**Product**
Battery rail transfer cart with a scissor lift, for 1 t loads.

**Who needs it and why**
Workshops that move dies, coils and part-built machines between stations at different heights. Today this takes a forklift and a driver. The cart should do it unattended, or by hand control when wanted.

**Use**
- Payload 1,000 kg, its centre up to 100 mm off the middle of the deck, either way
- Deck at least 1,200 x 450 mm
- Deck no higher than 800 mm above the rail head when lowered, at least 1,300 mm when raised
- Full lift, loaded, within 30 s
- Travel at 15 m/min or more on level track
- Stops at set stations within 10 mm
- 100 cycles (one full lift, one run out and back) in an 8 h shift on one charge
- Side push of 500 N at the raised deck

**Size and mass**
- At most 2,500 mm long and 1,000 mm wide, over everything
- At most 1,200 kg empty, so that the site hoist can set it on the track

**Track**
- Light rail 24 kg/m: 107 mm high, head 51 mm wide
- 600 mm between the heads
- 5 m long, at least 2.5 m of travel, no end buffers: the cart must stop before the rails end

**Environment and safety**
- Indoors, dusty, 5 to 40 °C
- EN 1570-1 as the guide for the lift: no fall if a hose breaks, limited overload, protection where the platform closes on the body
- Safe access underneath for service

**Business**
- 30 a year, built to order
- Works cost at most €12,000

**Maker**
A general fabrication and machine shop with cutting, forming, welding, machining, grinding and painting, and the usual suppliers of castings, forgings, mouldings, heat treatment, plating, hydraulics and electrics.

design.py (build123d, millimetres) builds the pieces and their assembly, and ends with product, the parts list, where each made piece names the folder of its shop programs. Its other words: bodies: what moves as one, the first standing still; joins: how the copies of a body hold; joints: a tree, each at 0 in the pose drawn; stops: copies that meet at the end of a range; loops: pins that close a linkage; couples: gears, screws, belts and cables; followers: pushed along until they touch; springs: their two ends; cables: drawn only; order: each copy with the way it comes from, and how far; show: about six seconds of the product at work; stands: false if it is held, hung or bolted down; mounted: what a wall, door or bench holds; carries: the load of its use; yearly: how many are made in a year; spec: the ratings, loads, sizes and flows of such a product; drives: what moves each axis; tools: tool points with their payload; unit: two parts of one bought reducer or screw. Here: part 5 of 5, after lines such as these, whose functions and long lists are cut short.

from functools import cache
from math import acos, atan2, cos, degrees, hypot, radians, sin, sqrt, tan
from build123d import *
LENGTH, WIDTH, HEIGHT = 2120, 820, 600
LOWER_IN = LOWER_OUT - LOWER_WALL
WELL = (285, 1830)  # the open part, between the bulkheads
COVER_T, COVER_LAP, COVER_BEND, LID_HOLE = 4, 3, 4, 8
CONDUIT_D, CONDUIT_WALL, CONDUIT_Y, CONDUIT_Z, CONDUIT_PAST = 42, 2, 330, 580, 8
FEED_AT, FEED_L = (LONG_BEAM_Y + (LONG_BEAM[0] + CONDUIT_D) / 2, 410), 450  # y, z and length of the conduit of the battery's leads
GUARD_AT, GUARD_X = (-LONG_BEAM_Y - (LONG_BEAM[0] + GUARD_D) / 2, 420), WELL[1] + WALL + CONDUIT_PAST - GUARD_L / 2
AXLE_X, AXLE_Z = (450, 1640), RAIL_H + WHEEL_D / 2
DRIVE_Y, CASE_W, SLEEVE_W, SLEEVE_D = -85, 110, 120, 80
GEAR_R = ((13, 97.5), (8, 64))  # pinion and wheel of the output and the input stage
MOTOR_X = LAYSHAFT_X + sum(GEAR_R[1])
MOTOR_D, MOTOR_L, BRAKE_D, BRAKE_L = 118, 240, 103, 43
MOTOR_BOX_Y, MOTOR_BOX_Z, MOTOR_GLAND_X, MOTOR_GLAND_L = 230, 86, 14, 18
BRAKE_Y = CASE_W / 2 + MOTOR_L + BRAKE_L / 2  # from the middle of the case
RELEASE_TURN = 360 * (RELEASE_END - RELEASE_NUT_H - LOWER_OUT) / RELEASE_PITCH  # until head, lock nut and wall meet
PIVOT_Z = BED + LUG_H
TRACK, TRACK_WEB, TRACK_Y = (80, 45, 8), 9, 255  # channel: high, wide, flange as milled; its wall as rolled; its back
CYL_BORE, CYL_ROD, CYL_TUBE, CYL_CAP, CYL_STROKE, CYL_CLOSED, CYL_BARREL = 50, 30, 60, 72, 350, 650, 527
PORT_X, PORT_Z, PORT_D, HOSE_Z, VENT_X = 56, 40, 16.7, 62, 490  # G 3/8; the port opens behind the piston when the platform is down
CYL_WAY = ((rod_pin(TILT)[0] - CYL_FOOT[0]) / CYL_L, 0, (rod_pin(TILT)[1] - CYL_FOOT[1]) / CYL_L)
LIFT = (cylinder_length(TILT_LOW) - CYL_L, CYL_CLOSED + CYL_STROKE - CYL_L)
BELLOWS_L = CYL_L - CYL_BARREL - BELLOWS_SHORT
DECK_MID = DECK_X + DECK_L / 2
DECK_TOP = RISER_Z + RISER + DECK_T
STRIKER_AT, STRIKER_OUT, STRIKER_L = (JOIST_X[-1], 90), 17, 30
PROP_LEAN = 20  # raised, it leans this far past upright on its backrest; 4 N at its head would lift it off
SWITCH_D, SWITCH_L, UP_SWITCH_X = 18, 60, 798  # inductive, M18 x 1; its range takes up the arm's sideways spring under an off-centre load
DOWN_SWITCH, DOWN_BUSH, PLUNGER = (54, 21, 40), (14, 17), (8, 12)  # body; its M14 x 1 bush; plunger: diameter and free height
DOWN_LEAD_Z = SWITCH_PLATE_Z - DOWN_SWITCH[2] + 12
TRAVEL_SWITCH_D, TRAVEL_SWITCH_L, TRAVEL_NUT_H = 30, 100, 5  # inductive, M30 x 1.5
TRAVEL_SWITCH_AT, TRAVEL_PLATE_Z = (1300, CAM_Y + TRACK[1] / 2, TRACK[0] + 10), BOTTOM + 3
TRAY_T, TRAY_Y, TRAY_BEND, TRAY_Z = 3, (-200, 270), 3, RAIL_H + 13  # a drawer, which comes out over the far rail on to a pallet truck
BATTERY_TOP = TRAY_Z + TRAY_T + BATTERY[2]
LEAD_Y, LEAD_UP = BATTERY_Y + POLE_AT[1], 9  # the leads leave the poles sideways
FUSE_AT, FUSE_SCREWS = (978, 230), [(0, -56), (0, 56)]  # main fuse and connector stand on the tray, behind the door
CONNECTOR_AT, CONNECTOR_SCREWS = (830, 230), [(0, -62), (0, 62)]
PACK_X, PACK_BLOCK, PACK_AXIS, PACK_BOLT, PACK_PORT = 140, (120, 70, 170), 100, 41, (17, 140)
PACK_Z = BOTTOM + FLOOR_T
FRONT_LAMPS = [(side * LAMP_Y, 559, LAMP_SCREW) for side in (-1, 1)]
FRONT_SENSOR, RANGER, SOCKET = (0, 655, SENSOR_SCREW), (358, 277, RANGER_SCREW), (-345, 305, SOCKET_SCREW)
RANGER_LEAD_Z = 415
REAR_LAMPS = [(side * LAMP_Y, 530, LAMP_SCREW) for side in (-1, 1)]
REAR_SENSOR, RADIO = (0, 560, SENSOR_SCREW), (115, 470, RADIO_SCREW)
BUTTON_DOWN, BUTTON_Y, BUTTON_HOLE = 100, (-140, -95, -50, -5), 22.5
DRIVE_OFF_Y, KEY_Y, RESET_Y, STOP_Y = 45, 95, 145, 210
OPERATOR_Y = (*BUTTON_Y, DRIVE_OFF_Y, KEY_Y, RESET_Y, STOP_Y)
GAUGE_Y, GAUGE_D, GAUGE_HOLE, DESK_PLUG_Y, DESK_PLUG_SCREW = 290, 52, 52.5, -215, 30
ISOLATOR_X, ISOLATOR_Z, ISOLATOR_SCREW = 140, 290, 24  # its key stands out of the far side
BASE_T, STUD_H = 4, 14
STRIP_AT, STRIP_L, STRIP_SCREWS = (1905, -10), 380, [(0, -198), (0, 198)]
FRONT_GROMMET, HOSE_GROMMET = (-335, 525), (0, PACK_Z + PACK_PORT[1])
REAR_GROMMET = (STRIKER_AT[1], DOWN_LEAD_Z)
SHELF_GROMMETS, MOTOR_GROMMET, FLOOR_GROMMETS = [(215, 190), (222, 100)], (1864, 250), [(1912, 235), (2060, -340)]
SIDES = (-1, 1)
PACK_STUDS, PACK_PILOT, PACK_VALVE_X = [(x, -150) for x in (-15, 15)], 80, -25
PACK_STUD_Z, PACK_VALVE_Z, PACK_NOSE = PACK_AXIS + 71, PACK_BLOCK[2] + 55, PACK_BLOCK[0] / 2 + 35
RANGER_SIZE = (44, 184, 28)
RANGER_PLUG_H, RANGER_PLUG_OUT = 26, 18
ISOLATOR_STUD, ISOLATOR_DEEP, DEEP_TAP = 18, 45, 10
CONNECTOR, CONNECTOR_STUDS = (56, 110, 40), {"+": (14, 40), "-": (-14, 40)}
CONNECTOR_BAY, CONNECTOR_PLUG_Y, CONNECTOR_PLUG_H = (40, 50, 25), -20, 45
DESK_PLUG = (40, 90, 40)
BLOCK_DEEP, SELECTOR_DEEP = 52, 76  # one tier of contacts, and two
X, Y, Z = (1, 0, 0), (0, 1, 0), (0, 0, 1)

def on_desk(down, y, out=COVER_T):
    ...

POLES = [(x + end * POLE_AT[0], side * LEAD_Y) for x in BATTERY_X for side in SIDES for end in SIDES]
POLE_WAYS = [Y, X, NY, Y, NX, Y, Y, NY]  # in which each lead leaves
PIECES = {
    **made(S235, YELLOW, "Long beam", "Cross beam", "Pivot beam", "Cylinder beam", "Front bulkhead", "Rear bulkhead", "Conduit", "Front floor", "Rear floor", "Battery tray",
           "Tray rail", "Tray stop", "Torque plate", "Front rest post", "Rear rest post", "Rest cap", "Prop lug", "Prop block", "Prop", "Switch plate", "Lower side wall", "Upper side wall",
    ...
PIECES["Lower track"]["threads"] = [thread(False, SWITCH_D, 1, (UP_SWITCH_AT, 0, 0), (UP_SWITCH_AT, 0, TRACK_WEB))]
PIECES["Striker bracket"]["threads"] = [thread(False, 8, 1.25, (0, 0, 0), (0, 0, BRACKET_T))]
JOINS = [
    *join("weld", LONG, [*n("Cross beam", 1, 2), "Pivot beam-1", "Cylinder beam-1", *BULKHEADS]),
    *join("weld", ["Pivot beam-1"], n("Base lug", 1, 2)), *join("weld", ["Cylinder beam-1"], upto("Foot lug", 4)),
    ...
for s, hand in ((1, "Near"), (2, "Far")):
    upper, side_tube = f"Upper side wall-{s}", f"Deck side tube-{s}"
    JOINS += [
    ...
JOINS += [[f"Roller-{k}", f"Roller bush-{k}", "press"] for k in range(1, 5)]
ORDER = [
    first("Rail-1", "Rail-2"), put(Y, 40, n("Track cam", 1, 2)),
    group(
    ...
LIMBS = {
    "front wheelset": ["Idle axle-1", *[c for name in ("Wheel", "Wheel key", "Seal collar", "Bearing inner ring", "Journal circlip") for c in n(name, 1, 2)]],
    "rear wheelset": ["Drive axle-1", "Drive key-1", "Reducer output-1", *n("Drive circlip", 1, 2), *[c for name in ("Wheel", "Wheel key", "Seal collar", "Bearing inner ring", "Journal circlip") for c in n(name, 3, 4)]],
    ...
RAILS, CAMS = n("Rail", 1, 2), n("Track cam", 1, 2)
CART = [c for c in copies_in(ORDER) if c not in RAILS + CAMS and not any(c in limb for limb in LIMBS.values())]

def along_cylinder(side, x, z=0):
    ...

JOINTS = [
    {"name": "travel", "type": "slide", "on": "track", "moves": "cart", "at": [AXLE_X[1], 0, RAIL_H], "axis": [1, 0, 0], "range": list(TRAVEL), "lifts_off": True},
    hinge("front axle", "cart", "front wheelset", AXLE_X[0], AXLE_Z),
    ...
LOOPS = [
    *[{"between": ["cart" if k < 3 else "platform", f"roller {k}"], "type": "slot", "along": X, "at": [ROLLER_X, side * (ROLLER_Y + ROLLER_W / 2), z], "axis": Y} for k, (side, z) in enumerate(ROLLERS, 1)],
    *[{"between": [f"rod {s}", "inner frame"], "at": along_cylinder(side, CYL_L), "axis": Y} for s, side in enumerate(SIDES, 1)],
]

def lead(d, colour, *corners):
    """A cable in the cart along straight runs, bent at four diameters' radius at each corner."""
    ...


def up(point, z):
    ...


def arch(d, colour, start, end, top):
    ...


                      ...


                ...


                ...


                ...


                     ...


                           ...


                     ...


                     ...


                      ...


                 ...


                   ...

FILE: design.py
def pole(k, out=10): return tuple(Vector(*POLES[k], BATTERY_TOP + LEAD_UP) + out * Vector(POLE_WAYS[k]))
def isolator(side): return (ISOLATOR_X + side * ISOLATOR_STUD, LOWER_IN - ISOLATOR_DEEP - STUD_H + 5, ISOLATOR_Z + 4)
def pack_stud(k): return (PACK_X + PACK_STUDS[k][0], PACK_STUDS[k][1], PACK_Z + PACK_STUD_Z)


def from_pole(k, y):
    """From an end pole, out over the tray's edge."""
    return [pole(k), pole(k, y - LEAD_Y)]


def from_plug(side, end):
    """From the battery's plug, through its conduit into the front bay."""
    start = up((CONNECTOR_AT[0] + CONNECTOR_PLUG_Y, CONNECTOR_AT[1] + 10 * side), TRAY_Z + TRAY_T + BASE_T + CONNECTOR[2] + CONNECTOR_PLUG_H)
    y, z = FEED_AT[0] + 8 * side, FEED_AT[1]
    return [start, up(start, 250), (start[0], y, 320), (start[0], y, z), (end, y, z)]


def below_shelf(top, dx, dy, bottom, k=0):
    return [(SHELF_GROMMETS[k][0] + dx, SHELF_GROMMETS[k][1] + dy, z) for z in (top, bottom)]


def conduit(side, dy, dz, start, end):
    return [(x, side * CONDUIT_Y + dy, CONDUIT_Z + dz) for x in (start, end)]


def trunk(d, colour, start, dy, dz, row_y):
    """From the shelf through the near conduit to the terminal strip."""
    way = conduit(-1, dy, dz, 240, strip(-1, 0)[0])
    return lead(d, colour, start, up(start, way[0][2]), *way, up(strip(-1, row_y), way[0][2]), strip(-1, row_y))


def motor_lead(colour, name, side):
    way, down = conduit(1, 8 * side, 0, 215, STRIP_AT[0] - 15), (MOTOR_GROMMET[0] - 5 * side, MOTOR_GROMMET[1])
    gland = (AXLE_X[1] + MOTOR_X - side * MOTOR_GLAND_X, DRIVE_Y + MOTOR_BOX_Y + MOTOR_GLAND_L, AXLE_Z + MOTOR_BOX_Z)
    return lead(7, colour, controller(name), up(controller(name), CONDUIT_Z), *way, up(way[1], 510), up(down, 420), up(down, gland[2]), (gland[0], gland[1] + 20, gland[2]), gland)


def charging_lead(colour, start, dz, shift):
    way, (x, y) = conduit(1, 0, dz, 235, FLOOR_GROMMETS[1][0] + shift), FLOOR_GROMMETS[1]
    return lead(5, colour, start, up(start, way[0][2]), *way, up(way[1], 440 + 2 * shift), (x + shift, y, 440 + 2 * shift), (x + shift, y, SOCKET[1] - shift), (LENGTH, y - 4, SOCKET[1] - shift))


def desk_lead(k, y):
    """From the k-th unit of the desk to the desk's plug."""
    back, deep, spot = COVER_T - (SELECTOR_DEEP if y == KEY_Y else BLOCK_DEEP), -BLOCK_DEEP - 18 - 5 * k, DESK_PLUG_Y + 36 - 8 * k
    return lead(4, "grey", *[on_desk(BUTTON_DOWN, *point).position for point in ((y, back), (y, deep), (spot, deep), (spot, -DESK_PLUG[2]))])


def desk_loop(side):
    """One of two 18-core cables, for the controls and for the stop circuit. It has 900 to spare, so that the cover can be lifted off and unplugged."""
    start = on_desk(BUTTON_DOWN + 10 * side, DESK_PLUG_Y - DESK_PLUG[1] / 2, -DESK_PLUG[2] / 2).position
    x, end = start.X, strip(1, -50 - 10 * side)
    return lead(10, "grey", start, (x, -305, start.Z), (x, -305, 590), (x, 285, 590), (x, 285, 495), (x - 15, end[1], 495), up(end, 495), end)


def rear_lead(unit, row_y):
    y, z = unit[:2]
    return lead(5, "black", (LENGTH, y, z), *([(2000, y, z)] if y != row_y else []), up(strip(1, row_y), z), strip(1, row_y))


def hose(s, side):
    """Two-braid hose DN 6, 400 bar, least bend radius 100; its swivel nuts are drawn with the unions."""
    y, z = side * PACK_PORT[0], PACK_Z + PACK_PORT[1]
    return {"d": 15, "finish": "black rubber", "through": [
        ["cart", [PACK_X + PACK_NOSE, y, z], X], ["cart", [WELL[0], y, z], X], ["cart", [430, side * 36, 410], [0.26, side * 0.1, 0.96]],
        [f"barrel {s}", along_cylinder(side, -25, HOSE_Z), CYL_WAY], [f"barrel {s}", along_cylinder(side, PORT_X - 40, HOSE_Z), CYL_WAY]]}


# Supply rails
#   48 V, 100 Ah: four blocks in series, 100 A fuse and connector on the tray, isolator, main contactor; 16 mm2 leads (d 8). The frame is joined to neither pole.
#     With the isolator off, the shelf and the charging socket are dead.
#     Travel motor: 20 A, 45 A at its peak, from the motor controller by two 10 mm2 leads (d 7) in the far conduit.
#     Pump motor: 40 A, 60 A at its peak, from the pump contactor, returning to B-, by two 16 mm2 leads through the shelf.
#     Charging socket: 15 A from an outside charger, by two 4 mm2 leads (d 5) in the far conduit to a 30 A fuse behind the isolator, and to B-.
#   48 V control, 3 A: 10 A fuse, key switch, then the converter, the gauge and the controller's key input, which precharges it before the main
#     contactor may close. The gauge returns by the terminal strip and the near conduit to the converter's minus. With the key at off, nothing draws current.
#   24 V, 10 A: the converter supplies the relay board; a 2 A fuse there feeds PLC, safety relay and sensors, one of 3.15 A the five loads.
# Relay board, each relay switched by a PLC output; all signal cables have two or more cores
#     K1 main contactor coil 0.35 A, K2 pump contactor coil 0.35 A, K3 lowering valve 0.8 A, K4 brake 1 A, K5 four lamps 0.5 A.
#     The safety relay's contacts lie in the feed of K1 to K4: opening them drops both contactors, shuts the valve and sets the brake.
#     The brake's coil discharges through a diode and a 33 V suppressor in series, so that the brake sets in 0.06 s.
#     K2's output runs to the desk and back, through the gauge's lock-out contact. At 80% discharge only the pump stops: the cart still lowers, and drives to its charger.
# Key switch: local, off, remote; its key comes out in each position. Two of its six contacts switch the 48 V control supply.
#     Local: one contact feeds the desk's four buttons, two bridge the radio's stop contacts, and the receiver has no supply. The PLC makes no run of its own.
#     Remote: one contact supplies the receiver, and allows the PLC's own runs. The desk's four buttons are dead.
# Safety relay, two channels, wired past the PLC
#     Its 24 V and 0 V are looped on from the PLC's supply terminals by a two-core cable.
#     Its chain: stop button, the radio's stop contacts, the charging socket's pilot contact, the contacts of the brake's release lever,
#     and the travel switch, which a cam opens 10 beyond either end of the travel.
#     It never closes by itself. Its reset loop runs through the mirror contacts of the main and the pump contactor in series, then through the desk's
#     reset button or, in remote, the receiver's start contact.
#     Driving off a cam: while the sprung override key is held, two of its contacts bridge the travel switch, and nothing else in the chain. After a reset the
#     PLC, told by the third, allows only lowering, and creeping against the last direction of travel.
# PLC
#     Inputs: front obstacle sensor, rangefinder (RS-485), upper limit switch and the pump contactor's second auxiliary contact by their own cables (if the pump
#     contactor stays shut, the PLC drops the main one); rear sensor, down switch, the gauge's warning, radio receiver, both keys and four buttons by the
#     terminal strip and the 18-core cable in the near conduit. Output: speed and direction to the controller's plug.
CABLES = [
    *[lead(8, "black", pole(a), pole(b)) for a, b in ((0, 2), (1, 4), (5, 7))],
    lead(8, "red", *from_pole(3, FUSE_AT[1]), fuse("in")), arch(8, "red", fuse("out"), connector("+"), 225),
    lead(8, "black", *from_pole(6, connector("-")[1]), (POLES[6][0], connector("-")[1], 240), up(connector("-"), 240), connector("-")),
    lead(8, "red", *from_plug(1, 235), up(isolator(1), FEED_AT[1]), isolator(1)),
    lead(8, "black", *from_plug(-1, 236), *reversed(below_shelf(605, 6, 6, FEED_AT[1], 1)), up(controller("B-"), 605), controller("B-")),
    lead(8, "red", isolator(-1), up(isolator(-1), 390), *reversed(below_shelf(665, -6, -6, 390, 1)), up(main("in"), 665), main("in")),
    arch(8, "red", main("in"), branch(0, "in"), 602), arch(8, "red", main("in"), branch(1, "in"), 625),
    arch(8, "red", main("out"), controller("B+"), 640), arch(8, "red", main("out"), pump("in"), 610),
    lead(8, "red", pump("out"), up(pump("out"), 705), *below_shelf(705, 0, -9, 415), up(pack_stud(1), 415), pack_stud(1)),
    lead(8, "black", controller("B-"), up(controller("B-"), 620), *below_shelf(620, 7, 5, 405), up(pack_stud(0), 405), pack_stud(0)),
    motor_lead("red", "M1", -1), motor_lead("black", "M2", 1),
    charging_lead("red", branch(0, "out"), 11, 3), charging_lead("black", controller("B-"), -11, -3),
    lead(4, "black", (LENGTH, SOCKET[0], SOCKET[1] + 6), (FLOOR_GROMMETS[1][0], FLOOR_GROMMETS[1][1] - 4.5, SOCKET[1] + 6), (FLOOR_GROMMETS[1][0], FLOOR_GROMMETS[1][1] - 4.5, 400),
         (2000, -300, 450), up(strip(1, -120), 450), strip(1, -120)),
    trunk(5, "red", branch(1, "out"), 0, -2, -110), trunk(5, "red", converter("+"), -11, -4, -90), arch(4, "red", converter("+"), controller("plug"), 715),
    trunk(4, "black", converter("-"), 7, -12, -75),
    arch(5, "grey", board("stop"), safety(1, -5), 612), arch(4, "black", controller("B-"), converter("-"), 680),
    arch(4, "grey", safety(-1, 5), main("aux"), 596), arch(4, "grey", main("aux"), pump("aux"), 588), arch(4, "grey", pump("aux"), safety(-1, -5), 596), arch(4, "grey", pump("aux"), plc(1, 45), 675),
    arch(5, "grey", converter("out"), board("supply"), 565), arch(7, "grey", board("plc"), plc(1, 10), 630), arch(4, "grey", plc(1, 28), safety(1, 0, -7), 690),
    arch(4, "grey", board("main"), main("coil"), 655), trunk(4, "grey", board("pump"), -8, -11, -40), trunk(4, "grey", pump("coil"), 3, 14, -25),
    lead(4, "grey", board("valve"), up(board("valve"), 590), (205, 0, 590), *below_shelf(590, -9, 2, 425), (PACK_X + PACK_VALVE_X, 0, 425), (PACK_X + PACK_VALVE_X, 0, PACK_Z + PACK_VALVE_Z)),
    arch(6, "grey", plc(-1, 45), controller("plug"), 690),
    trunk(7, "grey", safety(1, 5), 10, 6, -150), trunk(5, "grey", board("brake"), 10, -6, -165), trunk(5, "grey", board("lamps"), 0, -12, -180), trunk(9, "grey", plc(1, -45), -5, 7, -130),
    *[lead(4, "black", (0, y, z), (25, y, z), (25, y, 600 + 10 * k), up(board("lamps", 5 * k - 2.5), 600 + 10 * k), board("lamps", 5 * k - 2.5)) for k, (y, z, _) in enumerate(FRONT_LAMPS)],
    lead(5, "black", (0, *FRONT_SENSOR[:2]), (plc(-1, 0)[0], *FRONT_SENSOR[:2]), up(plc(-1, 25), FRONT_SENSOR[1]), plc(-1, 25)),
    lead(5, "black", (-RANGER_PLUG_OUT, RANGER[0], RANGER[1] + RANGER_SIZE[1] / 2 + RANGER_PLUG_H), (-RANGER_PLUG_OUT, RANGER[0], RANGER_LEAD_Z), (120, RANGER[0], RANGER_LEAD_Z),
         *reversed(below_shelf(725, -3, 10, RANGER_LEAD_Z)), up(plc(-1, 5), 725), plc(-1, 5)),
    lead(5, "black", (UP_SWITCH_X, TRACK_WEB - TRACK_Y - SWITCH_L, PIVOT_Z), (UP_SWITCH_X, FRONT_GROMMET[0], PIVOT_Z), (500, *FRONT_GROMMET), (plc(-1, 0)[0], *FRONT_GROMMET),
         (plc(-1, 0)[0], FRONT_GROMMET[0], 585), up(plc(-1, -30), 585), plc(-1, -30)),
    lead(5, "black", (STRIKER_AT[0] + DOWN_SWITCH[0] / 2, *REAR_GROMMET), up(strip(-1, STRIKER_AT[1]), DOWN_LEAD_Z), strip(-1, STRIKER_AT[1])),
    lead(5, "black", up(TRAVEL_SWITCH_AT, TRAVEL_SWITCH_AT[2] + TRAVEL_SWITCH_L), up(TRAVEL_SWITCH_AT, 240), (TRAVEL_SWITCH_AT[0], GUARD_AT[0], 320), (TRAVEL_SWITCH_AT[0], *GUARD_AT),
         (1870, *GUARD_AT), (1870, -220, 450), up(strip(-1, -60), 450), strip(-1, -60)),
    lead(7, "black", (AXLE_X[1] + MOTOR_X + BRAKE_D / sqrt(8), DRIVE_Y + BRAKE_Y + 15, AXLE_Z + BRAKE_D / sqrt(8)), (*FLOOR_GROMMETS[0], 320), (*FLOOR_GROMMETS[0], 460), up(strip(-1, 165), 460), strip(-1, 165)),
    *[desk_lead(k, y) for k, y in enumerate((*OPERATOR_Y, GAUGE_Y - 12, GAUGE_Y + 12))], *map(desk_loop, SIDES),
    rear_lead(REAR_LAMPS[0], -170), rear_lead(REAR_LAMPS[1], 170), rear_lead(REAR_SENSOR, REAR_SENSOR[0]), rear_lead(RADIO, RADIO[0]),
    *[hose(s, side) for s, side in enumerate(SIDES, 1)],
]
PAYLOAD = 1000
DECK_MIDDLE = [DECK_MID, 0, DECK_TOP]

product = {
    "name": "Battery rail transfer cart with scissor lift, 1 t",
    "yearly": 30,
    "pieces": PIECES,
    "bodies": {"track": RAILS + CAMS, "cart": CART, **LIMBS},
    "joins": JOINS,
    "joints": JOINTS,
    "loops": LOOPS,
    "stops": [
        {"joint": "lift", "at": LIFT[0], "between": ["Near track-1", "Rest pad-1"]},
        {"joint": "lift", "at": LIFT[1], "between": ["Cylinder rod-1", "Cylinder barrel-1"]},
        {"joint": "prop", "at": 0, "between": ["Prop-1", "Prop block-1"]},
        {"joint": "prop", "at": 90 + PROP_LEAN, "between": ["Prop-1", "Prop block-2"]},
        {"joint": "release nut", "at": RELEASE_TURN, "between": ["Release nut-1", "Release bolt-1"]},
        {"joint": "brake release", "at": RELEASE_TURN, "between": ["Release nut-1", "Far rear wall-1"]},
    ],
    "couples": [
        {"follows": "rear axle", "drive": "travel", "between": ["Wheel-3", "Rail-1"], "friction": True},
        {"follows": "front axle", "drive": "travel", "between": ["Wheel-1", "Rail-1"], "friction": True},
        {"follows": "layshaft", "drive": "rear axle", "ratio": -GEAR_R[0][1] / GEAR_R[0][0], "between": ["Reducer layshaft-1", "Reducer output-1"], "unit": True},
        {"follows": "rotor", "drive": "layshaft", "ratio": -GEAR_R[1][1] / GEAR_R[1][0], "between": ["Motor rotor-1", "Reducer layshaft-1"], "unit": True},
    ],
    "followers": [{"joint": "plunger", "between": ["Down plunger-1", "Striker-1"], "toward": 1}, {"joint": "brake lever", "between": ["Brake lever-1", "Release bolt-1"], "toward": -1}],
    "springs": [{"copy": f"Rod bellows-{s}", "from": [f"barrel {s}", along_cylinder(side, CYL_BARREL)], "to": [f"rod {s}", along_cylinder(side, CYL_BARREL + BELLOWS_L)]} for s, side in enumerate(SIDES, 1)],
    "drives": [
        # 4.8 N m x 60 x 0.94 on wheels of 125 mm radius; the driven wheels grip with about 1500 N when loaded, and 810 N are needed
        {"joint": "travel", "by": ["Motor stator-1", "Motor rotor-1"], "rated": 2150, "peak": 4300, "speed": 327, "brake": True},
        # 110 bar, and the relief's 120, on each 50 mm piston; the pump's 4 L/min are shared, and the rated load asks 98 bar when lowered, 110 with friction
        *[{"joint": name, "by": [f"Cylinder barrel-{s}", f"Cylinder rod-{s}"], "rated": 21600, "peak": 23500, "speed": 17, "brake": True} for s, name in ((1, "lift"), (2, "second ram"))],
    ],
    "tools": [{"on": "Deck plate-1", "at": DECK_MIDDLE, "payload_kg": PAYLOAD}],
    "carries": [{"on": ["Deck plate-1"], "newtons": round(9.81 * PAYLOAD)}],
    "cables": CABLES,
    "order": ORDER,
    "stands": False,
    "mounted": RAILS,
    "show": [
        {"move": {"lift": LIFT[0]}, "seconds": 1.5},
        {"move": {"travel": 900}, "seconds": 1.5},
        {"move": {"lift": LIFT[1]}, "seconds": 1.5},
        {"move": {"lift": -150}, "seconds": 0.8},
        {"move": {"travel": -500}, "seconds": 1.7},
    ],
    "spec": {"grams": 1284000, "volts": 48, "watts": 2250,
             "flows": [{"of": "oil", "bar": 160, "in": along_cylinder(side, PORT_X - 35, HOSE_Z), "out": along_cylinder(side, PORT_X, 10), "bore": 5} for side in SIDES]},
}
